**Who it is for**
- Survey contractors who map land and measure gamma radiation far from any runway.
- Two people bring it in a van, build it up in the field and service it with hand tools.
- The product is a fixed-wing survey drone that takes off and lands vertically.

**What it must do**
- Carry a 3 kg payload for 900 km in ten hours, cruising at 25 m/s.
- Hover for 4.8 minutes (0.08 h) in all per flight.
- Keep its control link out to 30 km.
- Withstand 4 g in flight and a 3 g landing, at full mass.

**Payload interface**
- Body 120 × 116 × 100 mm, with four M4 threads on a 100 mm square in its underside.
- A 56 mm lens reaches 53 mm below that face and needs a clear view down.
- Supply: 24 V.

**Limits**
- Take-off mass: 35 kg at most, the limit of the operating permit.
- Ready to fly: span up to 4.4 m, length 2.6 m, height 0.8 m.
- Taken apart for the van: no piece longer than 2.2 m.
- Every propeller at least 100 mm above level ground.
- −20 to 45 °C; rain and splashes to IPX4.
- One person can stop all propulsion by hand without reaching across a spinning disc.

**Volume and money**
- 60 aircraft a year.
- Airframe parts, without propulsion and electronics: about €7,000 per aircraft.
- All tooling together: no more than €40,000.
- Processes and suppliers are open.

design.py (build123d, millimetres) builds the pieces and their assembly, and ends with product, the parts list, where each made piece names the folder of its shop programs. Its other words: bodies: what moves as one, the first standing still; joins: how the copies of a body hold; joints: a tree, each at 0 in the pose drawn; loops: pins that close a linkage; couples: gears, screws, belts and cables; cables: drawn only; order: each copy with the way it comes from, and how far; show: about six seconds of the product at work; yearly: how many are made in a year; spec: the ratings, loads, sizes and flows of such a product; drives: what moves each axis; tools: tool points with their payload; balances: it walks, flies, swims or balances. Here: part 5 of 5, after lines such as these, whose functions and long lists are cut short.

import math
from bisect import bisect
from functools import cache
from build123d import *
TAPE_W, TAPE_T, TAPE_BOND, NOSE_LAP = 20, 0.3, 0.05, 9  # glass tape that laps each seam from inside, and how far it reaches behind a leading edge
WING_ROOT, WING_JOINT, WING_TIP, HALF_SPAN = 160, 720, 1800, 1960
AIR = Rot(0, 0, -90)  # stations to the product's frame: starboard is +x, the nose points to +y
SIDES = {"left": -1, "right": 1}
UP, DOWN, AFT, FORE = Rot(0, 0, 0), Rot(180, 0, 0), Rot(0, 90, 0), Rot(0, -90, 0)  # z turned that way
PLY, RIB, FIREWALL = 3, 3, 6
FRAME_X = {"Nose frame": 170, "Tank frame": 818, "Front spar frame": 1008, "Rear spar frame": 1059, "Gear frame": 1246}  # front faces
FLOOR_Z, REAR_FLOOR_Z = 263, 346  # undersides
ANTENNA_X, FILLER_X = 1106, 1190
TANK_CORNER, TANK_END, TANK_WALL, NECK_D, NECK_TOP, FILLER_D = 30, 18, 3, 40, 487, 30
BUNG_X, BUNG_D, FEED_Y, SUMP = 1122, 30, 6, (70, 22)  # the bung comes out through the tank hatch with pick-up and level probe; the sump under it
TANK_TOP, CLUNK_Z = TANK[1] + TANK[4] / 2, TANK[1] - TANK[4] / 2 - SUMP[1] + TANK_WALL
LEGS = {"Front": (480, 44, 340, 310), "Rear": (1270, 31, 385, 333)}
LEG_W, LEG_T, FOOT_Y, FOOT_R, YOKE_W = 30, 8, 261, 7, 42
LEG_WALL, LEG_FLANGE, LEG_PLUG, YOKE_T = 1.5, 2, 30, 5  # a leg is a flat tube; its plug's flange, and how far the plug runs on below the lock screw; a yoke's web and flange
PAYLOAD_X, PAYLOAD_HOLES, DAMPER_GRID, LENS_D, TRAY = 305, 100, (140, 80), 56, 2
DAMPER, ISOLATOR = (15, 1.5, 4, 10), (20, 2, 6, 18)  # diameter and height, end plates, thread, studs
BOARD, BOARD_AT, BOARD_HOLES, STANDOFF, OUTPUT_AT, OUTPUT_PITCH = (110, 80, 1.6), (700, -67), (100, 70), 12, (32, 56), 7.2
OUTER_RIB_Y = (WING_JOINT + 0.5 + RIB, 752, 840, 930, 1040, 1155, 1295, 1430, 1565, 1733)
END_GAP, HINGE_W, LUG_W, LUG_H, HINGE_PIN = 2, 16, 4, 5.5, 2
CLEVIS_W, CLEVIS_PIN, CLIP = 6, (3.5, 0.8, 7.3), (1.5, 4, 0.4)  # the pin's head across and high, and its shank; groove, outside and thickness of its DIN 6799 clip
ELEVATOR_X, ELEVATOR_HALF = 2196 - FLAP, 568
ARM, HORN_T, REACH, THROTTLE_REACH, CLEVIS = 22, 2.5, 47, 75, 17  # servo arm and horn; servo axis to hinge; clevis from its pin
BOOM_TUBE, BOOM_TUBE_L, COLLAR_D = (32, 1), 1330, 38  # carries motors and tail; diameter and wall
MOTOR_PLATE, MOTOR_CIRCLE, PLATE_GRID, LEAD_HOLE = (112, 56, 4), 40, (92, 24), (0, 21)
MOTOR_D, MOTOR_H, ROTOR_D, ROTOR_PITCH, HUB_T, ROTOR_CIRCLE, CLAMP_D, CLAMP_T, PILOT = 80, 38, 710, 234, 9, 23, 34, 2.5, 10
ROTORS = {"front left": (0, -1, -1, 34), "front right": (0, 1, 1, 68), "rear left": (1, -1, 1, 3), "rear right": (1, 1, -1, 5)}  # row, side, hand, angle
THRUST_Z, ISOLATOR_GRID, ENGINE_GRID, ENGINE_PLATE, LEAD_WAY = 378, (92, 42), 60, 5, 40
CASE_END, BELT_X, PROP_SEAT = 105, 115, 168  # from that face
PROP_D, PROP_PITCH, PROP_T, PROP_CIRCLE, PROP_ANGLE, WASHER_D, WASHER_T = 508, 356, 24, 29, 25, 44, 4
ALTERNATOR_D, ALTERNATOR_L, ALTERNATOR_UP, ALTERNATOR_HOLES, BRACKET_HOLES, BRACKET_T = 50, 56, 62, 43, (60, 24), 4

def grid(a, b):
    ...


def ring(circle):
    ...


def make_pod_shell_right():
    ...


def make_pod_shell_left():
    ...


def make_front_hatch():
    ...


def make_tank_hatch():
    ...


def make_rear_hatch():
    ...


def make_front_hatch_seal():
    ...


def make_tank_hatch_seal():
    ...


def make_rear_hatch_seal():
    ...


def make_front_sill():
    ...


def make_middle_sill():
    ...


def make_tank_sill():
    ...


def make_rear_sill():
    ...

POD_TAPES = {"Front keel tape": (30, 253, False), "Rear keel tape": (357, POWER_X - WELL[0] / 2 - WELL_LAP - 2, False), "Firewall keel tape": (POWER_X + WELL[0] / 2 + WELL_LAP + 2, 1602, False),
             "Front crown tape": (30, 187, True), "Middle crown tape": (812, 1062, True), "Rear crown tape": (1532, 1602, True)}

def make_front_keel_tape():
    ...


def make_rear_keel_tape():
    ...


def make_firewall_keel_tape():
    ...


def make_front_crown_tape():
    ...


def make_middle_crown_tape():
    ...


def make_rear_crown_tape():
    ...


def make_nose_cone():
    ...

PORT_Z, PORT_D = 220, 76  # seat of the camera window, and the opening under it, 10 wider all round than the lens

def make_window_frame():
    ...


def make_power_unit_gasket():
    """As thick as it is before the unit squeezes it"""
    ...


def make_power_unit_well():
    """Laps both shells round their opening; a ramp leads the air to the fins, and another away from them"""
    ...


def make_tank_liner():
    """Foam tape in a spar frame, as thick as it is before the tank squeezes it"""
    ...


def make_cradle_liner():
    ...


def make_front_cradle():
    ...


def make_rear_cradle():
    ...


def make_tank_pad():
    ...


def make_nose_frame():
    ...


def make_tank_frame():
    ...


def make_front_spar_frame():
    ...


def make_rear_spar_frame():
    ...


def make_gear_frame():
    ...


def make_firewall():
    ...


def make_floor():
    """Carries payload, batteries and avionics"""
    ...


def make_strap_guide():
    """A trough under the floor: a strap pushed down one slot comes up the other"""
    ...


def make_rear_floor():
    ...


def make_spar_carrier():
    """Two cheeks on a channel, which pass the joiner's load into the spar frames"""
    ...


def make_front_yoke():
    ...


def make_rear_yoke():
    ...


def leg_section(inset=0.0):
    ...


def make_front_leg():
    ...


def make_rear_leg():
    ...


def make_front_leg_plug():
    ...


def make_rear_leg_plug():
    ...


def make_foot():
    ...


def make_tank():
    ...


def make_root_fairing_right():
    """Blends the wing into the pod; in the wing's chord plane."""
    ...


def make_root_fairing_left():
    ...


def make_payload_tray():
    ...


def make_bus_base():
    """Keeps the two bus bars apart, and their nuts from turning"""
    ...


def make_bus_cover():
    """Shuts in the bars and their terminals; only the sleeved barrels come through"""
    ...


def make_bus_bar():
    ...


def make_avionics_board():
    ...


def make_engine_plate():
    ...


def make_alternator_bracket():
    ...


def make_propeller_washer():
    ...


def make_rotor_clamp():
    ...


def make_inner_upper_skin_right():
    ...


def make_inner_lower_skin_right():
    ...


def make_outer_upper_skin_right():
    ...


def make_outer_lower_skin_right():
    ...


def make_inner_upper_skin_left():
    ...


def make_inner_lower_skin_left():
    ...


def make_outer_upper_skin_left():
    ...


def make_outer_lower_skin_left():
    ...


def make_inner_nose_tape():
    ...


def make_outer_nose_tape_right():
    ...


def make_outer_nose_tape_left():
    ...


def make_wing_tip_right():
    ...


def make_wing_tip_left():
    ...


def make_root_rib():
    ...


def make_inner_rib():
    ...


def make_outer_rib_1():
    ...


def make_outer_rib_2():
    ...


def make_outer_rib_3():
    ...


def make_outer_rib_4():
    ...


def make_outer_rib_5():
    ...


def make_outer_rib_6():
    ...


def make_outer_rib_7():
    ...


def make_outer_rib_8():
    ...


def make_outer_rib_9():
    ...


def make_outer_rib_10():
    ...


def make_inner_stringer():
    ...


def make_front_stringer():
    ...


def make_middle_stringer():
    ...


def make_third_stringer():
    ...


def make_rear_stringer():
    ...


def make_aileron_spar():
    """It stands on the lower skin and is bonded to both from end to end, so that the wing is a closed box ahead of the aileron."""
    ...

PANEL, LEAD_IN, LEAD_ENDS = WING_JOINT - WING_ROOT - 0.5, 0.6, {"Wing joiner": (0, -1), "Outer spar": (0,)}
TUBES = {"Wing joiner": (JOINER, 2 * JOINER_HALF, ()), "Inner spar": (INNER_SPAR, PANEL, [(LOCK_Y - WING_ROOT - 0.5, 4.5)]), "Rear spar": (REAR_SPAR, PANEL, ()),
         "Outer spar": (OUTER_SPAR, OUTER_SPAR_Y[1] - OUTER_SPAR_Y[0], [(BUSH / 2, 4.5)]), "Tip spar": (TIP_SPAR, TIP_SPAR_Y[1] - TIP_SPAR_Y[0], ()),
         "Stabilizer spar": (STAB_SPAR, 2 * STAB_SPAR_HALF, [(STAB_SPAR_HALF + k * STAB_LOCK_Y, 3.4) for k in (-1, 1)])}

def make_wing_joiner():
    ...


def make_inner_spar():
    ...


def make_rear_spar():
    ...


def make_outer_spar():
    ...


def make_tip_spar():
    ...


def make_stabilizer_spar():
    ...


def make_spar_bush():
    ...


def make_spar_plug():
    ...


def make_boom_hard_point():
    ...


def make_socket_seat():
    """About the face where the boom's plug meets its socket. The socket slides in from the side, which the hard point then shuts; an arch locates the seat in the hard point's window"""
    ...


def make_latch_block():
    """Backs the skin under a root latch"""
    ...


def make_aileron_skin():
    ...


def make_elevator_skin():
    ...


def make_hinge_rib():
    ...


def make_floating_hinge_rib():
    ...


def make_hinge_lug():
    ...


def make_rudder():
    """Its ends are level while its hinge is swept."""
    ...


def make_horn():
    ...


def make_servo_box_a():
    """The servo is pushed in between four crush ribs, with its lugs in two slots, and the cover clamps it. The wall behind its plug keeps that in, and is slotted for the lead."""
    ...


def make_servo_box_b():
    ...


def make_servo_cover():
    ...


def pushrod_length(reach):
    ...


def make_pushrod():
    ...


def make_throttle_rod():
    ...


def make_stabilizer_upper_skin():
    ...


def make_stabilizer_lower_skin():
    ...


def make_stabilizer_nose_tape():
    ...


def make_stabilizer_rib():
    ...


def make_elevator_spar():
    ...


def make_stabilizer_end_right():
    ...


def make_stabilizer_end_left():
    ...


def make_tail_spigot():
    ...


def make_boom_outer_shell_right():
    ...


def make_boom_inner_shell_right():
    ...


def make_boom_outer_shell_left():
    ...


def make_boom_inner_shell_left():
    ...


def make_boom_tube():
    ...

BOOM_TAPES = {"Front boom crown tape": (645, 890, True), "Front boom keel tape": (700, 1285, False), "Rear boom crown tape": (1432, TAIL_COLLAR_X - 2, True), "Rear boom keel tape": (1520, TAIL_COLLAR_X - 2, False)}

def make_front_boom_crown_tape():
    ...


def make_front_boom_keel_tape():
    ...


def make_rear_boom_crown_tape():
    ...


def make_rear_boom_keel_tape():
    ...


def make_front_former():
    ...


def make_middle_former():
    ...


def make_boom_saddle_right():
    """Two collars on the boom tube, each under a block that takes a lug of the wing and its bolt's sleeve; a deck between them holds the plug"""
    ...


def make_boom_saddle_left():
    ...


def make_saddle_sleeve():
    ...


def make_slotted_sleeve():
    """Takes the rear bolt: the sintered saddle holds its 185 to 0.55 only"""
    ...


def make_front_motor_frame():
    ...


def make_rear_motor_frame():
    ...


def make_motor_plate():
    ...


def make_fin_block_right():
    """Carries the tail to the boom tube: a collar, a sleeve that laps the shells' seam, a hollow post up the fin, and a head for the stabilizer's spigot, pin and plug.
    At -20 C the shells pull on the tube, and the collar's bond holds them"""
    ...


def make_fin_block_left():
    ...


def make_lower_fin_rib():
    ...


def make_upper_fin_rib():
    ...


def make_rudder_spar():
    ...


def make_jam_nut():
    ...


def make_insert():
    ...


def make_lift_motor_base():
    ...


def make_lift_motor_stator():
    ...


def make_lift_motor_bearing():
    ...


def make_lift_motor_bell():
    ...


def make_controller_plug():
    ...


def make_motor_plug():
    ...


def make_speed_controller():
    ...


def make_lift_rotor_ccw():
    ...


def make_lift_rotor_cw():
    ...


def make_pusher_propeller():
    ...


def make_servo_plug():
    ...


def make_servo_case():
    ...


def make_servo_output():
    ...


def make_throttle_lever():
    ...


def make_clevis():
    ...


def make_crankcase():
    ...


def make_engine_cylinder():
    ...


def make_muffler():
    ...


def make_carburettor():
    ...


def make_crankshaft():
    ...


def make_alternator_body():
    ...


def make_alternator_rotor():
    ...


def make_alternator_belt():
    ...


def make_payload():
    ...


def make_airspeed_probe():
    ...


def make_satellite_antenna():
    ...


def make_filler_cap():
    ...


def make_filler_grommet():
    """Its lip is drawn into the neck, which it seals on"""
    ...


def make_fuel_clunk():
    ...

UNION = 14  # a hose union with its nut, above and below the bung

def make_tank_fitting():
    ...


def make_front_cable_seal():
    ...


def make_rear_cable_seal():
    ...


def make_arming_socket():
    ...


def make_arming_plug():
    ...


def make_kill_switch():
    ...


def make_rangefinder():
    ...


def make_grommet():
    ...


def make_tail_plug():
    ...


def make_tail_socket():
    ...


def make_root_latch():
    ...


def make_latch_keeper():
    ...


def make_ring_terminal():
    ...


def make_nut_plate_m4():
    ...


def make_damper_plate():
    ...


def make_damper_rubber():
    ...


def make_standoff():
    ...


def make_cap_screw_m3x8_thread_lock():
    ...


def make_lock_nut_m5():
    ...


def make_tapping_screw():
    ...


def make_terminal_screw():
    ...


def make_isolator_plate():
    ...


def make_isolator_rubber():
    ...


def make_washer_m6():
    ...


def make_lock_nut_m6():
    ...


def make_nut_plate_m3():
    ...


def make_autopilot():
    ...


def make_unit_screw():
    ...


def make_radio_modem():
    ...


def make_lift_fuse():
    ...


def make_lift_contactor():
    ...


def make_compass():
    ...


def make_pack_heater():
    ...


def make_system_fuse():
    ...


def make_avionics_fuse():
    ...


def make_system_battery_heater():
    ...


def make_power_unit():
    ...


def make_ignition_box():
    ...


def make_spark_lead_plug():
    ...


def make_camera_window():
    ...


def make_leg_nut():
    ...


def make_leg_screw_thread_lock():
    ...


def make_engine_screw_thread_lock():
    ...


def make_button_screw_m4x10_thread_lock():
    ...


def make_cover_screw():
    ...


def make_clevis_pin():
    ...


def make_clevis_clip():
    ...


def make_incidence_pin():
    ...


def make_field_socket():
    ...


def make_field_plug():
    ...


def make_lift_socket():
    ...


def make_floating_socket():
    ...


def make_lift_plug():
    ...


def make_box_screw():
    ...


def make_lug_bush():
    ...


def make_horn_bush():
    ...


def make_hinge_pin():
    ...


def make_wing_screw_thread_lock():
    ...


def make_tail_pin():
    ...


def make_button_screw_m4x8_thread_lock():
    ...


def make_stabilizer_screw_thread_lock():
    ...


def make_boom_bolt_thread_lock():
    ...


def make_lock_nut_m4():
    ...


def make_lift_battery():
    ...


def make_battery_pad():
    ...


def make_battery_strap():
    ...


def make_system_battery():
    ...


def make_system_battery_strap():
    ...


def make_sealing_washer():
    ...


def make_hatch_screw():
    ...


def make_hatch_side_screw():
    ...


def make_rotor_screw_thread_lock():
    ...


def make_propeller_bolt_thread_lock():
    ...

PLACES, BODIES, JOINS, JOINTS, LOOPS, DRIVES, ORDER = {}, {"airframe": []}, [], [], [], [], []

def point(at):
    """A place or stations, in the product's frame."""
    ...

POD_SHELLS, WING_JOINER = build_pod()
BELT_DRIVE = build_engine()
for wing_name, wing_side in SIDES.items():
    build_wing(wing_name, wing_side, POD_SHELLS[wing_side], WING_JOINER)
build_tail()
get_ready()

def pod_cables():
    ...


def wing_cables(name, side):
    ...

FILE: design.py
# Lift rail 44.4 V, 125 A in hover, 320 A peak: two 22.2 V packs in series, by 16 mm2 leads side by side through the 400 A contactor and the 350 A arming plug to the covered bus bars.
#   Each wing, 160 A at peak, has its own 175 A fuse, a 10 mm2 pair and 180 A contacts at root and boom. Each speed controller (100 A) takes a 6 mm2 pair and a pulse lead by one plug;
#   by another, three phase leads of 3.3 mm2 in one sleeve reach its motor, which is sensorless and brakes electrically.
# System rail 24 V, 12 A: the power unit rectifies the alternator's 26 to 54 V (3700 to 7500 rpm of the engine) and steps them down; below that the system battery carries the rail.
#   It feeds the payload by one cable, and the two heating mats by another. The battery reaches it by a 6 mm2 pair and a 60 A fuse, which bear starter and rail together (47 A).
#   The alternator's three leads start the engine, with 80 A in the windings and 35 A from the battery, when the autopilot says so on the power unit's data lead; once it fires, the starter drive is cut off from the battery.
#   By the battery's thermistor the power unit neither charges nor starts under 10 C; the 10 W mat lifts the battery there from -20 C in half an hour, and keeps it there with 5 W.
# Servo rails 8 V, two of 10 A from the power unit: each feeds three servos (2.5 A at peak, each with its potentiometer) through a fuse apiece, and nothing else.
# Auxiliary rail 8 V, 3 A, a third output of the power unit: the ignition (0.7 A) and converter B. The Hall sensor's lead and the plug lead end at the ignition box.
# Avionics rails 5 V, 2 A each: converter A, from the system battery's own tap through a 3 A fuse, and converter B both feed the autopilot and the contactor's enable line; A feeds the radio too.
#   If the 60 A fuse opens or the power unit fails, autopilot, radio and contactor stay on A, and the aircraft lands on its rotors.
# Stop circuit: two stop buttons in series, on the nose and by the engine. One pole opens the contactor, which cuts the four lift motors; the other cuts the ignition and, by a lead on to the power unit, the starter.
#   The autopilot's ARM and RUN lines work high-side switches in the same two plus leads, whose returns stay on ground, so the pilot's stop switch does the same by radio.
# The autopilot sends its pulses to the board by a fourteen-core lead. By one lead each it feeds and reads the two compasses near the wing tips, which give the heading, the satellite receiver,
#   airspeed probe, rangefinder, radio, payload trigger, fuel level probe, engine speed, the packs' thermistors, and the contactor's current and voltage sensor.
# Fuel: from the clunk in the tank's sump through the bung, and by one unbroken 6 x 4 hose to the carburettor, whose diaphragm pump draws it. The tank breathes outboard through the valve in its cap.
# Servos, speed controllers, lift motors and the spark lead unplug at the unit, outside the shells, on the slack of their leads.
# The other ends are pulled in and tied to frames and ribs before the shells are closed, which the order of assembly does not list
CABLES = [*pod_cables(), *(run for name, side in SIDES.items() for run in wing_cables(name, side))]

# ---------------------------------------------------------------- pieces
def pairs(*names):
    return [f"{name} {side}" for name in names for side in SIDES]


def tapped(d, holes, male=False):
    """Threads of a bought unit: (place, length) each, along its z."""
    pitch = {3: 0.5, 4: 0.7, 5: 0.8, 6: 1}[d]
    return [{"male": male, "d": d, "pitch": pitch, "from": [round(v, 3) for v in at.position], "to": [round(v, 3) for v in (at * Pos(0, 0, deep)).position]} for at, deep in holes]


def unit(name, material, finish, grams, threads=(), **more):
    return {"bought": name, "material": material, "finish": finish, "grams": grams, **({"threads": threads} if threads else {}), **more}


def carbon(name, area, length, finish="black plastic"):
    """A length of carbon tube, at 1.55 g/cm3."""
    return unit(f"{name}, {length:g} long", "carbon fibre", finish, round(1.55 * area * length / 1000))


WHITE = "#eeeee6 paint"
MADE = [
    ("PC", WHITE, [*pairs("Pod shell"), "Front hatch", "Rear hatch", "Stabilizer upper skin", "Stabilizer lower skin", "Elevator skin"]),
    ("ABS", WHITE, [*pairs("Inner upper skin", "Inner lower skin", "Outer upper skin", "Outer lower skin", "Boom outer shell", "Boom inner shell"), "Aileron skin"]),
    ("PA12", WHITE, [*pairs("Root fairing", "Wing tip", "Stabilizer end"), "Nose cone", "Tank hatch", "Power unit well", "Rudder", "Front motor frame", "Rear motor frame"]),
    ("PA12", "white plastic", [*pairs("Boom saddle", "Fin block"), "Front sill", "Middle sill", "Tank sill", "Rear sill", "Window frame", "Spar carrier", "Front yoke", "Rear yoke",
                               "Front leg plug", "Rear leg plug", "Front cradle", "Rear cradle", "Strap guide", "Latch block", "Socket seat", "Hinge rib", "Floating hinge rib", "Hinge lug"]),
    ("PA12", "black plastic", ["Horn", "Servo box a", "Servo box b", "Bus base", "Bus cover"]),
    ("PC", "black plastic", ["Servo cover"]),
    ("HDPE", "white plastic", ["Tank"]),
    ("plywood", "plywood", [*FRAME_X, "Floor", "Rear floor", "Inner rib", *(f"Outer rib {k + 1}" for k in range(len(OUTER_RIB_Y))), "Aileron spar", "Elevator spar", "Rudder spar", "Stabilizer rib",
                            "Inner stringer", "Front stringer", "Middle stringer", "Third stringer", "Rear stringer", "Front former", "Middle former", "Lower fin rib", "Upper fin rib"]),
    ("plywood", "#6f7468 paint", ["Firewall"]),
    ("aluminium 7075-T6", "black anodised aluminium", ["Stabilizer spar"]),
    ("phenolic laminate", "brown plastic", ["Spar bush"]),
    ("aluminium 6061-T6", "anodised aluminium", ["Boom hard point", "Spar plug", "Saddle sleeve", "Slotted sleeve", "Tail spigot", "Payload tray", "Root rib"]),
    ("aluminium 6061-T6", "black anodised aluminium", ["Motor plate", "Engine plate", "Alternator bracket", "Rotor clamp", "Propeller washer"]),
    ("copper", "tin", ["Bus bar"]),
    ("FR4", "green", ["Avionics board"]),
]
LIFT_MOTOR = "brushless outrunner motor 7117, 150 KV, 44 V, 3.5 kW peak, sensorless"
ENGINE = "single-cylinder two-stroke petrol engine 55 cc, 3.8 kW, with carburettor, muffler, belt pulley and Hall sensor"
ALTERNATOR = "brushless starter-alternator 5056, 210 KV, 60 V and 12000 rpm at most, 300 W, 80 A starting, with 5M pulley"
SERVO = "digital hobby servo 36 x 15, 8 V, 2 N m, steel gears, position potentiometer, with arm and socket"
LATCH = "flush draw latch 95 x 26 with keeper, stainless"
DAMPER_SET, ISOLATOR_SET = "rubber buffer mount 15 x 15 M4, two studs 10 mm", "rubber buffer mount 20 x 20 M6, two studs 18 mm, chloroprene"
ARMING_SET = "anti-spark arming socket and loop plug 60 V 350 A, 10 mm contacts"
BOUGHT = {
    "Lift motor base": unit(LIFT_MOTOR, "aluminium 7075", "black anodised", 70, tapped(4, [(at, 6) for at in ring(MOTOR_CIRCLE)])),
    "Lift motor stator": unit(LIFT_MOTOR, "copper on silicon steel", "copper", 320),
    "Lift motor bearing": unit(LIFT_MOTOR, "bearing steel", "steel", 10),
    "Lift motor bell": unit(LIFT_MOTOR, "aluminium and steel", "black anodised", 210, tapped(3, [(at * Pos(0, 0, MOTOR_H), -7) for at in ring(ROTOR_CIRCLE)])),
    "Speed controller": unit("brushless speed controller 60 V 100 A, potted, on a finned base, with two sockets", "aluminium", "black anodised", 90),
    "Controller plug": unit("keyed angled plug, two contacts of 100 A and two signal pins", "PA6-GF30", "yellow plastic", 8),
    "Motor plug": unit("keyed angled plug, three contacts of 100 A", "PA6-GF30", "yellow plastic", 6),
    "Servo plug": unit("keyed plug, 3 pins of 3 A", "PA6-GF30", "black plastic", 0.5),
    "Lift rotor ccw": unit("carbon propeller 28 x 9.2, counter-clockwise", "carbon fibre", "black plastic", 105),
    "Lift rotor cw": unit("carbon propeller 28 x 9.2, clockwise", "carbon fibre", "black plastic", 105),
    "Pusher propeller": unit("beech pusher propeller 20 x 14", "beech", "#d9b25f paint", 110),
    "Servo case": unit(SERVO, "aluminium", "dark grey anodised", 38),
    "Servo output": unit(SERVO, "aluminium", "black anodised", 4),
    "Clevis": unit("steel clevis M3 for a 2 mm pin", "stainless steel", "blackened steel", 1.6, tapped(3, [(Pos(CLEVIS, 0, 0) * FORE, 8)])),
    "Clevis pin": unit(f"headed clevis pin 2 h9 x {CLEVIS_PIN[2]}, grooved for a DIN 6799 clip 1.5, stainless", "stainless steel", "stainless steel", 0.2),
    **{f"{which} bush": unit(f"plain bearing bush 2 x 3.5 x {length}, sintered bronze, oiled", "sintered bronze", "bronze", grams) for which, length, grams in (("Lug", LUG_W, 0.2), ("Horn", HORN_T, 0.1))},
    "Crankcase": unit(ENGINE, "aluminium", "aluminium", 430, tapped(5, [(Pos(x, y, 0), 14) for x, y in grid(ENGINE_GRID, ENGINE_GRID)])
                      + tapped(4, [(Pos(k * BRACKET_HOLES[0] / 2, BRACKET_HOLES[1], CASE_END), -9) for k in (-1, 1)])),

    "Crankshaft": unit(ENGINE, "steel", "steel", 420, tapped(5, [(at * Pos(0, 0, PROP_SEAT), -10) for at in ring(PROP_CIRCLE)])),
    "Engine cylinder": unit(ENGINE, "aluminium", "aluminium", 430),
    "Carburettor": unit(ENGINE, "aluminium", "dark grey anodised", 110),
    "Muffler": unit(ENGINE, "aluminium", "aluminium", 130),
    "Throttle lever": unit(ENGINE, "stainless steel", "steel", 6),
    "Alternator body": unit(ALTERNATOR, "aluminium", "#c81e28 paint", 270, tapped(3, [(Pos(k * ALTERNATOR_HOLES / 2, 0, 0), -6) for k in (-1, 1)])),
    "Alternator rotor": unit(ALTERNATOR, "steel", "steel", 110),
    "Alternator belt": unit("timing belt HTD 5M, 250 long, 15 wide", "rubber", "black rubber", 15, flexible=True),
    "Damper plate": unit(DAMPER_SET, "zinc steel", "zinc steel", 2.9, tapped(DAMPER[2], [(UP, -DAMPER[3])], male=True)),
    "Damper rubber": unit(DAMPER_SET, "rubber", "black rubber", 2.4),
    "Isolator plate": unit(ISOLATOR_SET, "zinc steel", "zinc steel", 8.6, tapped(ISOLATOR[2], [(UP, -ISOLATOR[3])], male=True)),
    "Isolator rubber": unit(ISOLATOR_SET, "rubber CR", "black rubber", 5.6),
    "Lift battery": unit("lithium polymer battery 22.2 V 14 Ah, 25 C, with protection, thermistor and keyed sockets", "lithium polymer", "dark blue plastic", 2100),
    "System battery": unit("lithium polymer battery 22.2 V 2.6 Ah, 25 C, with protection, thermistor, keyed sockets and a tap of its own for the avionics", "lithium polymer", "dark blue plastic", 380),
    "Lift fuse": unit("covered fuse holder with bolt-down fuse 58 V 175 A", "PA6-GF30", "black plastic", 55),
    "Lift contactor": unit("solid-state contactor 60 V 400 A with precharge, 5 V enable, current and voltage sensor", "aluminium", "black anodised", 150),
    "Pack heater": unit("self-adhesive silicone heating mat 24 V 30 W with 25 C thermostat and thermal fuse", "silicone", "orange rubber", 50),
    "System battery heater": unit("self-adhesive silicone heating mat 24 V 10 W with 25 C thermostat and thermal fuse", "silicone", "orange rubber", 7),
    "Compass": unit("three-axis compass 5 V with CAN lead, potted", "ABS", "black plastic", 10),
    "Boom tube": unit(f"roll-wrapped carbon tube 32 x 30, {BOOM_TUBE_L} long", "carbon fibre", "black plastic", 200),
    **{name: carbon(f"{'ground ' * (name in LEAD_ENDS)}roll-wrapped carbon tube {d} x {d - 2 * wall:g}", math.pi * (d - wall) * wall, length) for name, ((d, wall), length, _) in TUBES.items()
       if name != "Stabilizer spar"},
    **{f"{which} leg": carbon(f"flat carbon tube {LEG_W} x {LEG_T} x {LEG_WALL}", leg_section().area - leg_section(LEG_WALL).area, length - LEG_FLANGE, WHITE) for which, (_, _, length, _) in LEGS.items()},
    **{name: unit(f"glass-fibre tape {TAPE_W} wide, laid in epoxy", "fabric", "white fabric", round(length / 100, 1), flexible=True) for name, length in {
        **{name: end - start for name, (start, end, _) in {**POD_TAPES, **BOOM_TAPES}.items()}, "Inner nose tape": PANEL,
        **dict.fromkeys(pairs("Outer nose tape"), WING_TIP - WING_JOINT), "Stabilizer nose tape": 2 * ELEVATOR_HALF}.items()},
    "System fuse": unit("covered fuse holder with bolt-down fuse 32 V 60 A", "PA6-GF30", "black plastic", 24),
    "Avionics fuse": unit("covered fuse holder with blade fuse 32 V 3 A", "PA6-GF30", "black plastic", 12),
    "Battery pad": unit("self-adhesive EPDM foam pad 170 x 55 x 3", "foam", "black foam", 4),
    "Battery strap": unit("hook-and-loop strap 20 x 500", "fabric", "black fabric", 9, flexible=True),
    "System battery strap": unit("hook-and-loop strap 20 x 200", "fabric", "black fabric", 4, flexible=True),
    "Autopilot": unit("autopilot 5 V with three damped inertial sensors and barometer", "aluminium", "orange anodised", 110),
    "Radio modem": unit("radio modem 5 V 1 W, 30 km, with aerial", "aluminium", "grey anodised", 120),
    "Power unit": unit("power management unit 300 W on a finned base: three-phase input to 72 V, 80 A starter drive, charger with thermistor input, CAN, 24 V, two 8 V 10 A outputs and one 8 V 3 A",
                       "aluminium", "black anodised", 460),
    "Power unit gasket": unit("self-adhesive EPDM foam tape 4 x 3", "foam", "black foam", 1),
    "Ignition box": unit("capacitor discharge ignition 8 V with spark lead socket and speed output", "aluminium", "aluminium", 130),
    "Spark lead plug": unit("screened spark lead plug 9 mm with boot", "silicone", "black rubber", 3),
    "Payload": unit("survey payload: mapping camera with gamma detector, 24 V", "aluminium", "dark grey anodised", 3000, tapped(4, [(Pos(x, y, 0), 8) for x, y in grid(PAYLOAD_HOLES, PAYLOAD_HOLES)])),
    "Camera window": unit(f"coated glass disc {PORT_D + 6} x 2", "glass", "clear", 26),
    "Airspeed probe": unit("pitot-static probe with pressure sensor 5 V", "aluminium", "aluminium", 10),
    "Satellite antenna": unit("satellite receiver and antenna 5 V, dome 62", "ASA", "#f4f2e8 plastic", 55),
    "Rangefinder": unit("laser rangefinder 5 V, 18 mm barrel", "aluminium", "black anodised", 18),
    "Filler cap": unit("fuel filler cap with 30 mm expanding plug and roll-over breather valve", "rubber NBR", "black plastic", 35),
    "Tank fitting": unit("expanding tank bung 30 with two unions for 6 x 4 hose and a capacitive level probe 5 V", "rubber NBR", "black rubber", 40),
    "Fuel clunk": unit("weighted fuel pick-up 12 x 24 with felt filter and clip, for 6 x 4 hose", "brass", "brass", 14),
    "Filler grommet": unit("rubber grommet for a 46 mm hole, 46 x 39, 2 mm panel", "rubber NBR", "black rubber", 7),
    "Arming socket": unit(ARMING_SET, "PA6-GF30", "#c81e28 plastic", 50),
    "Arming plug": unit(ARMING_SET, "PA6-GF30", "#c81e28 plastic", 35),
    "Kill switch": unit("sealed latching stop button 12 mm, two poles, 24 V 3 A", "PA6", "#c81e28 plastic", 6),
    "Grommet": unit("rubber grommet for a 14 mm hole, 6 mm panel", "rubber NBR", "black rubber", 1),
    **{f"{which} hatch seal": unit("self-adhesive EPDM foam tape 6 x 5", "foam", "black foam", grams) for which, grams in (("Front", 6), ("Tank", 2), ("Rear", 3))},
    **{f"{which} cable seal": unit("membrane cable entry plate for a 200 x 50 opening", "rubber NBR", "black rubber", 30) for which in ("Front", "Rear")},
    "Tank liner": unit("self-adhesive NBR foam tape 8 x 8", "foam", "black foam", 5),
    "Cradle liner": unit("self-adhesive NBR foam tape 24 x 8", "foam", "black foam", 5),
    "Tank pad": unit("self-adhesive NBR foam pad 80 x 40 x 12", "foam", "black foam", 5),
    "Lift plug": unit("keyed panel plug, two 8 mm contacts of 180 A and 12 signal pins", "PA6-GF30", "yellow plastic", 32),
    "Lift socket": unit("keyed panel socket, two 8 mm contacts of 180 A and 12 signal pins", "PA6-GF30", "yellow plastic", 30),
    "Floating socket": unit("keyed blind-mate socket with ears for a floating mount, two 8 mm contacts of 180 A and 12 signal pins", "PA6-GF30", "yellow plastic", 31),
    "Field plug": unit("keyed panel plug, 10 pins of 5 A", "PA6-GF30", "yellow plastic", 9),
    "Field socket": unit("keyed panel socket, 10 pins of 5 A", "PA6-GF30", "yellow plastic", 8),
    "Tail plug": unit("keyed round plug 8 mm, 3 pins, 4 A", "PA6-GF30", "black plastic", 2),
    "Tail socket": unit("keyed round socket 8 mm, 3 pins, 4 A", "PA6-GF30", "black plastic", 2),
    "Root latch": unit(LATCH, "stainless steel", "dark grey steel", 30),
    "Latch keeper": unit(LATCH, "stainless steel", "stainless steel", 8),
    "Ring terminal": unit("flag ring terminal M5 for 10 to 16 mm2", "copper", "tin", 4),
    "Foot": unit("rubber end cap for flat tube 30 x 8", "rubber EPDM", "light grey rubber", 8),
    "Standoff": unit("hexagon standoff M3 x 12, tapped through, brass", "brass", "brass", 2.1, tapped(3, [(UP, STANDOFF)])),
    **{f"Nut plate M{d}": unit(f"self-locking nut plate M{d}, adhesive-bonded, stainless", "stainless steel", "stainless steel", grams, tapped(d, [(UP, d + 1.5)])) for d, grams in ((3, 1.6), (4, 3.2))},
    "Sealing washer": {"bought": "NYLON M4", "finish": "white plastic"},
    "Insert": {"bought": "INSERT M4x6"},
    # Thread lock is a dry patch on the screw: it can be undone in the field, and does not attack polycarbonate
    **{name: {"bought": standard, "material": "stainless steel 304", "finish": "stainless steel"} for name, standard in {
        "Button screw M4x8, thread lock": "ISO7380 M4x8", "Button screw M4x10, thread lock": "ISO7380 M4x10", "Wing screw, thread lock": "ISO7380 M4x16",
        "Cap screw M3x8, thread lock": "ISO4762 M3x8", "Stabilizer screw, thread lock": "ISO4762 M3x12", "Rotor screw, thread lock": "ISO4762 M3x16", "Leg screw, thread lock": "ISO4762 M4x16",
        "Engine screw, thread lock": "ISO4762 M5x16", "Propeller bolt, thread lock": "ISO4762 M5x35", "Boom bolt, thread lock": "ISO4762 M6x30",
        "Hatch screw": "ISO7380 M4x10", "Hatch side screw": "ISO7380 M4x10", "Unit screw": "ISO7380 M3x12", "Terminal screw": "ISO7380 M5x12", "Cover screw": "TAPPING 2.2x6.5", "Tapping screw": "TAPPING 2.9x9.5", "Box screw": "TAPPING 2.9x13",
        "Lock nut M4": "ISO10511 M4", "Lock nut M5": "ISO7040 M5", "Lock nut M6": "ISO7040 M6", "Washer M6": "ISO7089 M6", "Jam nut": "ISO4032 M3", "Leg nut": "ISO4032 M4",
        "Incidence pin": "ISO2338 8x60", "Tail pin": "ISO2338 4x28", "Hinge pin": "ISO2338 2x16", "Clevis clip": "DIN6799 1.5",
        "Pushrod": f"ROD M3x{pushrod_length(REACH)}", "Throttle rod": f"ROD M3x{pushrod_length(THROTTLE_REACH + 1)}"}.items()},
}
for dark in ("Cover screw", "Rotor screw, thread lock", "Pushrod", "Button screw M4x10, thread lock", "Hatch screw", "Tapping screw", "Propeller bolt, thread lock"):
    BOUGHT[dark]["finish"] = "blackened steel"
BOUGHT["Hatch side screw"]["finish"] = WHITE


def copies(name, piece):
    return [AIR * at * piece for at in PLACES[name]]


if __name__ == "__main__":
    assembly = Compound(children=[
        *copies("Spar carrier", make_spar_carrier()),  # Spar carrier
        *copies("Wing joiner", make_wing_joiner()),  # Wing joiner
        *copies("Front spar frame", make_front_spar_frame()),  # Front spar frame
        *copies("Rear spar frame", make_rear_spar_frame()),  # Rear spar frame
        *copies("Tank liner", make_tank_liner()),  # Tank liner
        *copies("Tank", make_tank()),  # Tank
        *copies("Tank sill", make_tank_sill()),  # Tank sill
        *copies("Front cradle", make_front_cradle()),  # Front cradle
        *copies("Cradle liner", make_cradle_liner()),  # Cradle liner
        *copies("Rear cradle", make_rear_cradle()),  # Rear cradle
        *copies("Floor", make_floor()),  # Floor
        *copies("Nose frame", make_nose_frame()),  # Nose frame
        *copies("Tank frame", make_tank_frame()),  # Tank frame
        *copies("Front yoke", make_front_yoke()),  # Front yoke
        *copies("Strap guide", make_strap_guide()),  # Strap guide
        *copies("Pack heater", make_pack_heater()),  # Pack heater
        *copies("System battery heater", make_system_battery_heater()),  # System battery heater
        *copies("Front cable seal", make_front_cable_seal()),  # Front cable seal
        *copies("Tank pad", make_tank_pad()),  # Tank pad
        *copies("Nut plate M3", make_nut_plate_m3()),  # Nut plate M3
        *copies("Lift fuse", make_lift_fuse()),  # Lift fuse
        *copies("Unit screw", make_unit_screw()),  # Unit screw
        *copies("Nut plate M4", make_nut_plate_m4()),  # Nut plate M4
        *copies("Damper plate", make_damper_plate()),  # Damper plate
        *copies("Damper rubber", make_damper_rubber()),  # Damper rubber
        *copies("Standoff", make_standoff()),  # Standoff
        *copies("Cap screw M3x8, thread lock", make_cap_screw_m3x8_thread_lock()),  # Cap screw M3x8, thread lock
        *copies("Avionics board", make_avionics_board()),  # Avionics board
        *copies("Bus base", make_bus_base()),  # Bus base
        *copies("Lock nut M5", make_lock_nut_m5()),  # Lock nut M5
        *copies("Bus bar", make_bus_bar()),  # Bus bar
        *copies("Tapping screw", make_tapping_screw()),  # Tapping screw
        *copies("Ring terminal", make_ring_terminal()),  # Ring terminal
        *copies("Terminal screw", make_terminal_screw()),  # Terminal screw
        *copies("Bus cover", make_bus_cover()),  # Bus cover
        *copies("Rear floor", make_rear_floor()),  # Rear floor
        *copies("Gear frame", make_gear_frame()),  # Gear frame
        *copies("Firewall", make_firewall()),  # Firewall
        *copies("Rear yoke", make_rear_yoke()),  # Rear yoke
        *copies("Rear cable seal", make_rear_cable_seal()),  # Rear cable seal
        *copies("Grommet", make_grommet()),  # Grommet
        *copies("Isolator plate", make_isolator_plate()),  # Isolator plate
        *copies("Isolator rubber", make_isolator_rubber()),  # Isolator rubber
        *copies("Washer M6", make_washer_m6()),  # Washer M6
        *copies("Lock nut M6", make_lock_nut_m6()),  # Lock nut M6
        *copies("Autopilot", make_autopilot()),  # Autopilot
        *copies("Radio modem", make_radio_modem()),  # Radio modem
        *copies("Lift contactor", make_lift_contactor()),  # Lift contactor
        *copies("System fuse", make_system_fuse()),  # System fuse
        *copies("Avionics fuse", make_avionics_fuse()),  # Avionics fuse
        *copies("Power unit", make_power_unit()),  # Power unit
        *copies("Ignition box", make_ignition_box()),  # Ignition box
        *copies("Spark lead plug", make_spark_lead_plug()),  # Spark lead plug
        *copies("Pod shell left", make_pod_shell_left()),  # Pod shell left
        *copies("Front keel tape", make_front_keel_tape()),  # Front keel tape
        *copies("Rear keel tape", make_rear_keel_tape()),  # Rear keel tape
        *copies("Firewall keel tape", make_firewall_keel_tape()),  # Firewall keel tape
        *copies("Front crown tape", make_front_crown_tape()),  # Front crown tape
        *copies("Middle crown tape", make_middle_crown_tape()),  # Middle crown tape
        *copies("Rear crown tape", make_rear_crown_tape()),  # Rear crown tape
        *copies("Front sill", make_front_sill()),  # Front sill
        *copies("Middle sill", make_middle_sill()),  # Middle sill
        *copies("Rear sill", make_rear_sill()),  # Rear sill
        *copies("Nose cone", make_nose_cone()),  # Nose cone
        *copies("Window frame", make_window_frame()),  # Window frame
        *copies("Power unit well", make_power_unit_well()),  # Power unit well
        *copies("Power unit gasket", make_power_unit_gasket()),  # Power unit gasket
        *copies("Pod shell right", make_pod_shell_right()),  # Pod shell right
        *copies("Rangefinder", make_rangefinder()),  # Rangefinder
        *copies("Camera window", make_camera_window()),  # Camera window
        *copies("Airspeed probe", make_airspeed_probe()),  # Airspeed probe
        *copies("Fuel clunk", make_fuel_clunk()),  # Fuel clunk
        *copies("Tank fitting", make_tank_fitting()),  # Tank fitting
        *copies("Kill switch", make_kill_switch()),  # Kill switch
        *copies("Arming socket", make_arming_socket()),  # Arming socket
        *copies("Arming plug", make_arming_plug()),  # Arming plug
        *copies("Insert", make_insert()),  # Insert
        *copies("Front hatch seal", make_front_hatch_seal()),  # Front hatch seal
        *copies("Tank hatch seal", make_tank_hatch_seal()),  # Tank hatch seal
        *copies("Rear hatch seal", make_rear_hatch_seal()),  # Rear hatch seal
        *copies("Front leg", make_front_leg()),  # Front leg
        *copies("Front leg plug", make_front_leg_plug()),  # Front leg plug
        *copies("Leg nut", make_leg_nut()),  # Leg nut
        *copies("Leg screw, thread lock", make_leg_screw_thread_lock()),  # Leg screw, thread lock
        *copies("Foot", make_foot()),  # Foot
        *copies("Rear leg", make_rear_leg()),  # Rear leg
        *copies("Rear leg plug", make_rear_leg_plug()),  # Rear leg plug
        *copies("Engine plate", make_engine_plate()),  # Engine plate
        *copies("Crankcase", make_crankcase()),  # Crankcase
        *copies("Crankshaft", make_crankshaft()),  # Crankshaft
        *copies("Engine cylinder", make_engine_cylinder()),  # Engine cylinder
        *copies("Carburettor", make_carburettor()),  # Carburettor
        *copies("Muffler", make_muffler()),  # Muffler
        *copies("Throttle lever", make_throttle_lever()),  # Throttle lever
        *copies("Engine screw, thread lock", make_engine_screw_thread_lock()),  # Engine screw, thread lock
        *copies("Alternator bracket", make_alternator_bracket()),  # Alternator bracket
        *copies("Alternator body", make_alternator_body()),  # Alternator body
        *copies("Alternator rotor", make_alternator_rotor()),  # Alternator rotor
        *copies("Button screw M4x10, thread lock", make_button_screw_m4x10_thread_lock()),  # Button screw M4x10, thread lock
        *copies("Alternator belt", make_alternator_belt()),  # Alternator belt
        *copies("Servo box a", make_servo_box_a()),  # Servo box a
        *copies("Servo case", make_servo_case()),  # Servo case
        *copies("Servo output", make_servo_output()),  # Servo output
        *copies("Servo plug", make_servo_plug()),  # Servo plug
        *copies("Servo cover", make_servo_cover()),  # Servo cover
        *copies("Cover screw", make_cover_screw()),  # Cover screw
        *copies("Throttle rod", make_throttle_rod()),  # Throttle rod
        *copies("Jam nut", make_jam_nut()),  # Jam nut
        *copies("Clevis", make_clevis()),  # Clevis
        *copies("Clevis pin", make_clevis_pin()),  # Clevis pin
        *copies("Clevis clip", make_clevis_clip()),  # Clevis clip
        *copies("Box screw", make_box_screw()),  # Box screw
        *copies("Root fairing left", make_root_fairing_left()),  # Root fairing left
        *copies("Incidence pin", make_incidence_pin()),  # Incidence pin
        *copies("Lift socket", make_lift_socket()),  # Lift socket
        *copies("Field socket", make_field_socket()),  # Field socket
        *copies("Inner spar", make_inner_spar()),  # Inner spar
        *copies("Spar bush", make_spar_bush()),  # Spar bush
        *copies("Root rib", make_root_rib()),  # Root rib
        *copies("Inner rib", make_inner_rib()),  # Inner rib
        *copies("Inner stringer", make_inner_stringer()),  # Inner stringer
        *copies("Boom hard point", make_boom_hard_point()),  # Boom hard point
        *copies("Socket seat", make_socket_seat()),  # Socket seat
        *copies("Floating socket", make_floating_socket()),  # Floating socket
        *copies("Rear spar", make_rear_spar()),  # Rear spar
        *copies("Lift plug", make_lift_plug()),  # Lift plug
        *copies("Field plug", make_field_plug()),  # Field plug
        *copies("Inner lower skin left", make_inner_lower_skin_left()),  # Inner lower skin left
        *copies("Inner nose tape", make_inner_nose_tape()),  # Inner nose tape
        *copies("Inner upper skin left", make_inner_upper_skin_left()),  # Inner upper skin left
        *copies("Latch block", make_latch_block()),  # Latch block
        *copies("Root latch", make_root_latch()),  # Root latch
        *copies("Latch keeper", make_latch_keeper()),  # Latch keeper
        *copies("Outer spar", make_outer_spar()),  # Outer spar
        *copies("Spar plug", make_spar_plug()),  # Spar plug
        *copies("Outer rib 1", make_outer_rib_1()),  # Outer rib 1
        *copies("Outer rib 2", make_outer_rib_2()),  # Outer rib 2
        *copies("Outer rib 3", make_outer_rib_3()),  # Outer rib 3
        *copies("Outer rib 4", make_outer_rib_4()),  # Outer rib 4
        *copies("Outer rib 5", make_outer_rib_5()),  # Outer rib 5
        *copies("Outer rib 6", make_outer_rib_6()),  # Outer rib 6
        *copies("Tip spar", make_tip_spar()),  # Tip spar
        *copies("Outer rib 7", make_outer_rib_7()),  # Outer rib 7
        *copies("Outer rib 8", make_outer_rib_8()),  # Outer rib 8
        *copies("Outer rib 9", make_outer_rib_9()),  # Outer rib 9
        *copies("Outer lower skin left", make_outer_lower_skin_left()),  # Outer lower skin left
        *copies("Outer nose tape left", make_outer_nose_tape_left()),  # Outer nose tape left
        *copies("Outer rib 10", make_outer_rib_10()),  # Outer rib 10
        *copies("Compass", make_compass()),  # Compass
        *copies("Front stringer", make_front_stringer()),  # Front stringer
        *copies("Middle stringer", make_middle_stringer()),  # Middle stringer
        *copies("Third stringer", make_third_stringer()),  # Third stringer
        *copies("Rear stringer", make_rear_stringer()),  # Rear stringer
        *copies("Aileron spar", make_aileron_spar()),  # Aileron spar
        *copies("Wing tip left", make_wing_tip_left()),  # Wing tip left
        *copies("Outer upper skin left", make_outer_upper_skin_left()),  # Outer upper skin left
        *copies("Aileron skin", make_aileron_skin()),  # Aileron skin
        *copies("Hinge rib", make_hinge_rib()),  # Hinge rib
        *copies("Floating hinge rib", make_floating_hinge_rib()),  # Floating hinge rib
        *copies("Hinge lug", make_hinge_lug()),  # Hinge lug
        *copies("Lug bush", make_lug_bush()),  # Lug bush
        *copies("Hinge pin", make_hinge_pin()),  # Hinge pin
        *copies("Horn", make_horn()),  # Horn
        *copies("Horn bush", make_horn_bush()),  # Horn bush
        *copies("Pushrod", make_pushrod()),  # Pushrod
        *copies("Wing screw, thread lock", make_wing_screw_thread_lock()),  # Wing screw, thread lock
        *copies("Root fairing right", make_root_fairing_right()),  # Root fairing right
        *copies("Inner lower skin right", make_inner_lower_skin_right()),  # Inner lower skin right
        *copies("Inner upper skin right", make_inner_upper_skin_right()),  # Inner upper skin right
        *copies("Outer lower skin right", make_outer_lower_skin_right()),  # Outer lower skin right
        *copies("Outer nose tape right", make_outer_nose_tape_right()),  # Outer nose tape right
        *copies("Wing tip right", make_wing_tip_right()),  # Wing tip right
        *copies("Outer upper skin right", make_outer_upper_skin_right()),  # Outer upper skin right
        *copies("Servo box b", make_servo_box_b()),  # Servo box b
        *copies("Stabilizer spar", make_stabilizer_spar()),  # Stabilizer spar
        *copies("Stabilizer rib", make_stabilizer_rib()),  # Stabilizer rib
        *copies("Stabilizer end left", make_stabilizer_end_left()),  # Stabilizer end left
        *copies("Stabilizer end right", make_stabilizer_end_right()),  # Stabilizer end right
        *copies("Tail plug", make_tail_plug()),  # Tail plug
        *copies("Stabilizer lower skin", make_stabilizer_lower_skin()),  # Stabilizer lower skin
        *copies("Stabilizer nose tape", make_stabilizer_nose_tape()),  # Stabilizer nose tape
        *copies("Elevator spar", make_elevator_spar()),  # Elevator spar
        *copies("Stabilizer upper skin", make_stabilizer_upper_skin()),  # Stabilizer upper skin
        *copies("Elevator skin", make_elevator_skin()),  # Elevator skin
        *copies("Boom outer shell left", make_boom_outer_shell_left()),  # Boom outer shell left
        *copies("Front boom crown tape", make_front_boom_crown_tape()),  # Front boom crown tape
        *copies("Front boom keel tape", make_front_boom_keel_tape()),  # Front boom keel tape
        *copies("Rear boom crown tape", make_rear_boom_crown_tape()),  # Rear boom crown tape
        *copies("Rear boom keel tape", make_rear_boom_keel_tape()),  # Rear boom keel tape
        *copies("Boom tube", make_boom_tube()),  # Boom tube
        *copies("Boom saddle left", make_boom_saddle_left()),  # Boom saddle left
        *copies("Front former", make_front_former()),  # Front former
        *copies("Front motor frame", make_front_motor_frame()),  # Front motor frame
        *copies("Rear motor frame", make_rear_motor_frame()),  # Rear motor frame
        *copies("Middle former", make_middle_former()),  # Middle former
        *copies("Saddle sleeve", make_saddle_sleeve()),  # Saddle sleeve
        *copies("Slotted sleeve", make_slotted_sleeve()),  # Slotted sleeve
        *copies("Fin block left", make_fin_block_left()),  # Fin block left
        *copies("Lower fin rib", make_lower_fin_rib()),  # Lower fin rib
        *copies("Upper fin rib", make_upper_fin_rib()),  # Upper fin rib
        *copies("Rudder spar", make_rudder_spar()),  # Rudder spar
        *copies("Boom inner shell left", make_boom_inner_shell_left()),  # Boom inner shell left
        *copies("Tail spigot", make_tail_spigot()),  # Tail spigot
        *copies("Tail pin", make_tail_pin()),  # Tail pin
        *copies("Rudder", make_rudder()),  # Rudder
        *copies("Motor plate", make_motor_plate()),  # Motor plate
        *copies("Lift motor stator", make_lift_motor_stator()),  # Lift motor stator
        *copies("Lift motor bell", make_lift_motor_bell()),  # Lift motor bell
        *copies("Lift motor base", make_lift_motor_base()),  # Lift motor base
        *copies("Lift motor bearing", make_lift_motor_bearing()),  # Lift motor bearing
        *copies("Button screw M4x8, thread lock", make_button_screw_m4x8_thread_lock()),  # Button screw M4x8, thread lock
        *copies("Speed controller", make_speed_controller()),  # Speed controller
        *copies("Controller plug", make_controller_plug()),  # Controller plug
        *copies("Motor plug", make_motor_plug()),  # Motor plug
        *copies("Boom outer shell right", make_boom_outer_shell_right()),  # Boom outer shell right
        *copies("Boom saddle right", make_boom_saddle_right()),  # Boom saddle right
        *copies("Fin block right", make_fin_block_right()),  # Fin block right
        *copies("Boom inner shell right", make_boom_inner_shell_right()),  # Boom inner shell right
        *copies("Tail socket", make_tail_socket()),  # Tail socket
        *copies("Stabilizer screw, thread lock", make_stabilizer_screw_thread_lock()),  # Stabilizer screw, thread lock
        *copies("Boom bolt, thread lock", make_boom_bolt_thread_lock()),  # Boom bolt, thread lock
        *copies("Payload tray", make_payload_tray()),  # Payload tray
        *copies("Payload", make_payload()),  # Payload
        *copies("Lock nut M4", make_lock_nut_m4()),  # Lock nut M4
        *copies("Lift battery", make_lift_battery()),  # Lift battery
        *copies("Battery pad", make_battery_pad()),  # Battery pad
        *copies("Battery strap", make_battery_strap()),  # Battery strap
        *copies("System battery", make_system_battery()),  # System battery
        *copies("System battery strap", make_system_battery_strap()),  # System battery strap
        *copies("Front hatch", make_front_hatch()),  # Front hatch
        *copies("Sealing washer", make_sealing_washer()),  # Sealing washer
        *copies("Hatch screw", make_hatch_screw()),  # Hatch screw
        *copies("Hatch side screw", make_hatch_side_screw()),  # Hatch side screw
        *copies("Tank hatch", make_tank_hatch()),  # Tank hatch
        *copies("Filler grommet", make_filler_grommet()),  # Filler grommet
        *copies("Satellite antenna", make_satellite_antenna()),  # Satellite antenna
        *copies("Rear hatch", make_rear_hatch()),  # Rear hatch
        *copies("Filler cap", make_filler_cap()),  # Filler cap
        *copies("Lift rotor cw", make_lift_rotor_cw()),  # Lift rotor cw
        *copies("Rotor clamp", make_rotor_clamp()),  # Rotor clamp
        *copies("Rotor screw, thread lock", make_rotor_screw_thread_lock()),  # Rotor screw, thread lock
        *copies("Lift rotor ccw", make_lift_rotor_ccw()),  # Lift rotor ccw
        *copies("Pusher propeller", make_pusher_propeller()),  # Pusher propeller
        *copies("Propeller washer", make_propeller_washer()),  # Propeller washer
        *copies("Propeller bolt, thread lock", make_propeller_bolt_thread_lock()),  # Propeller bolt, thread lock
    ])

product = {
    "name": "VTOL fixed-wing survey drone",
    "yearly": 60,
    "pieces": {**{name: {"folder": name.lower().replace(" ", "_"), "material": material, "finish": finish} for material, finish, names in MADE for name in names}, **BOUGHT},
    "bodies": BODIES,
    "joins": JOINS,
    "joints": JOINTS,
    "loops": LOOPS,
    "couples": [BELT_DRIVE],
    "drives": DRIVES,
    "tools": [{"on": "Payload tray-1", "at": point((PAYLOAD_X, PAYLOAD_HOLES / 2, FLOOR_Z + PLY + DAMPER[0] + TRAY)), "payload_kg": 3}],
    "balances": True,
    "cables": CABLES,
    "order": ORDER,
    "show": [
        {"move": {"left aileron servo": 20, "right aileron servo": -20, "elevator servo": 25, "left rudder servo": 25, "right rudder servo": -25}, "seconds": 0.7},
        {"move": {"left aileron servo": -20, "right aileron servo": 20, "elevator servo": -25, "left rudder servo": -25, "right rudder servo": 25}, "seconds": 0.9},
        {"move": {"left aileron servo": 0, "right aileron servo": 0, "elevator servo": 0, "left rudder servo": 0, "right rudder servo": 0, "throttle servo": -30}, "seconds": 0.5},
        {"move": {**{f"{name} rotor": hand * 1440 for name, (_, _, hand, _) in ROTORS.items()}, "pusher": -360}, "seconds": 1.8, "steady": True},
        {"move": {**{f"{name} rotor": hand * 2160 for name, (_, _, hand, _) in ROTORS.items()}, "pusher": -1440, "throttle servo": 35}, "seconds": 1.2, "steady": True},
        {"move": {"pusher": -2880, "elevator servo": -10}, "seconds": 1.2, "steady": True},
    ],
    "spec": {
        "size": [2 * HALF_SPAN, 2360, 700],
        "grams": 29000,
        "volts": 44.4, "watts": 5400, "run_hours": 0.08,  # hover on the lift batteries; the engine burns 0.55 kg an hour in cruise
        "celsius": [-20, 45], "use": "outdoor", "ip": 4,
        "flows": [{"of": "petrol", "bar": 0.1, "in": point((FILLER_X, 0, NECK_TOP - 15)), "out": point((BUNG_X, FEED_Y, TANK_TOP + UNION + 2)), "bore": 2.5}],  # filler neck to feed union
        "hot": {"Muffler-1": 300, "Engine cylinder-1": 170, "Crankcase-1": 80, "Crankshaft-1": 80, "Carburettor-1": 50, "Throttle lever-1": 50, "Pack heater-1": 35, "System battery heater-1": 35},  # in the propeller's draught
    },
}
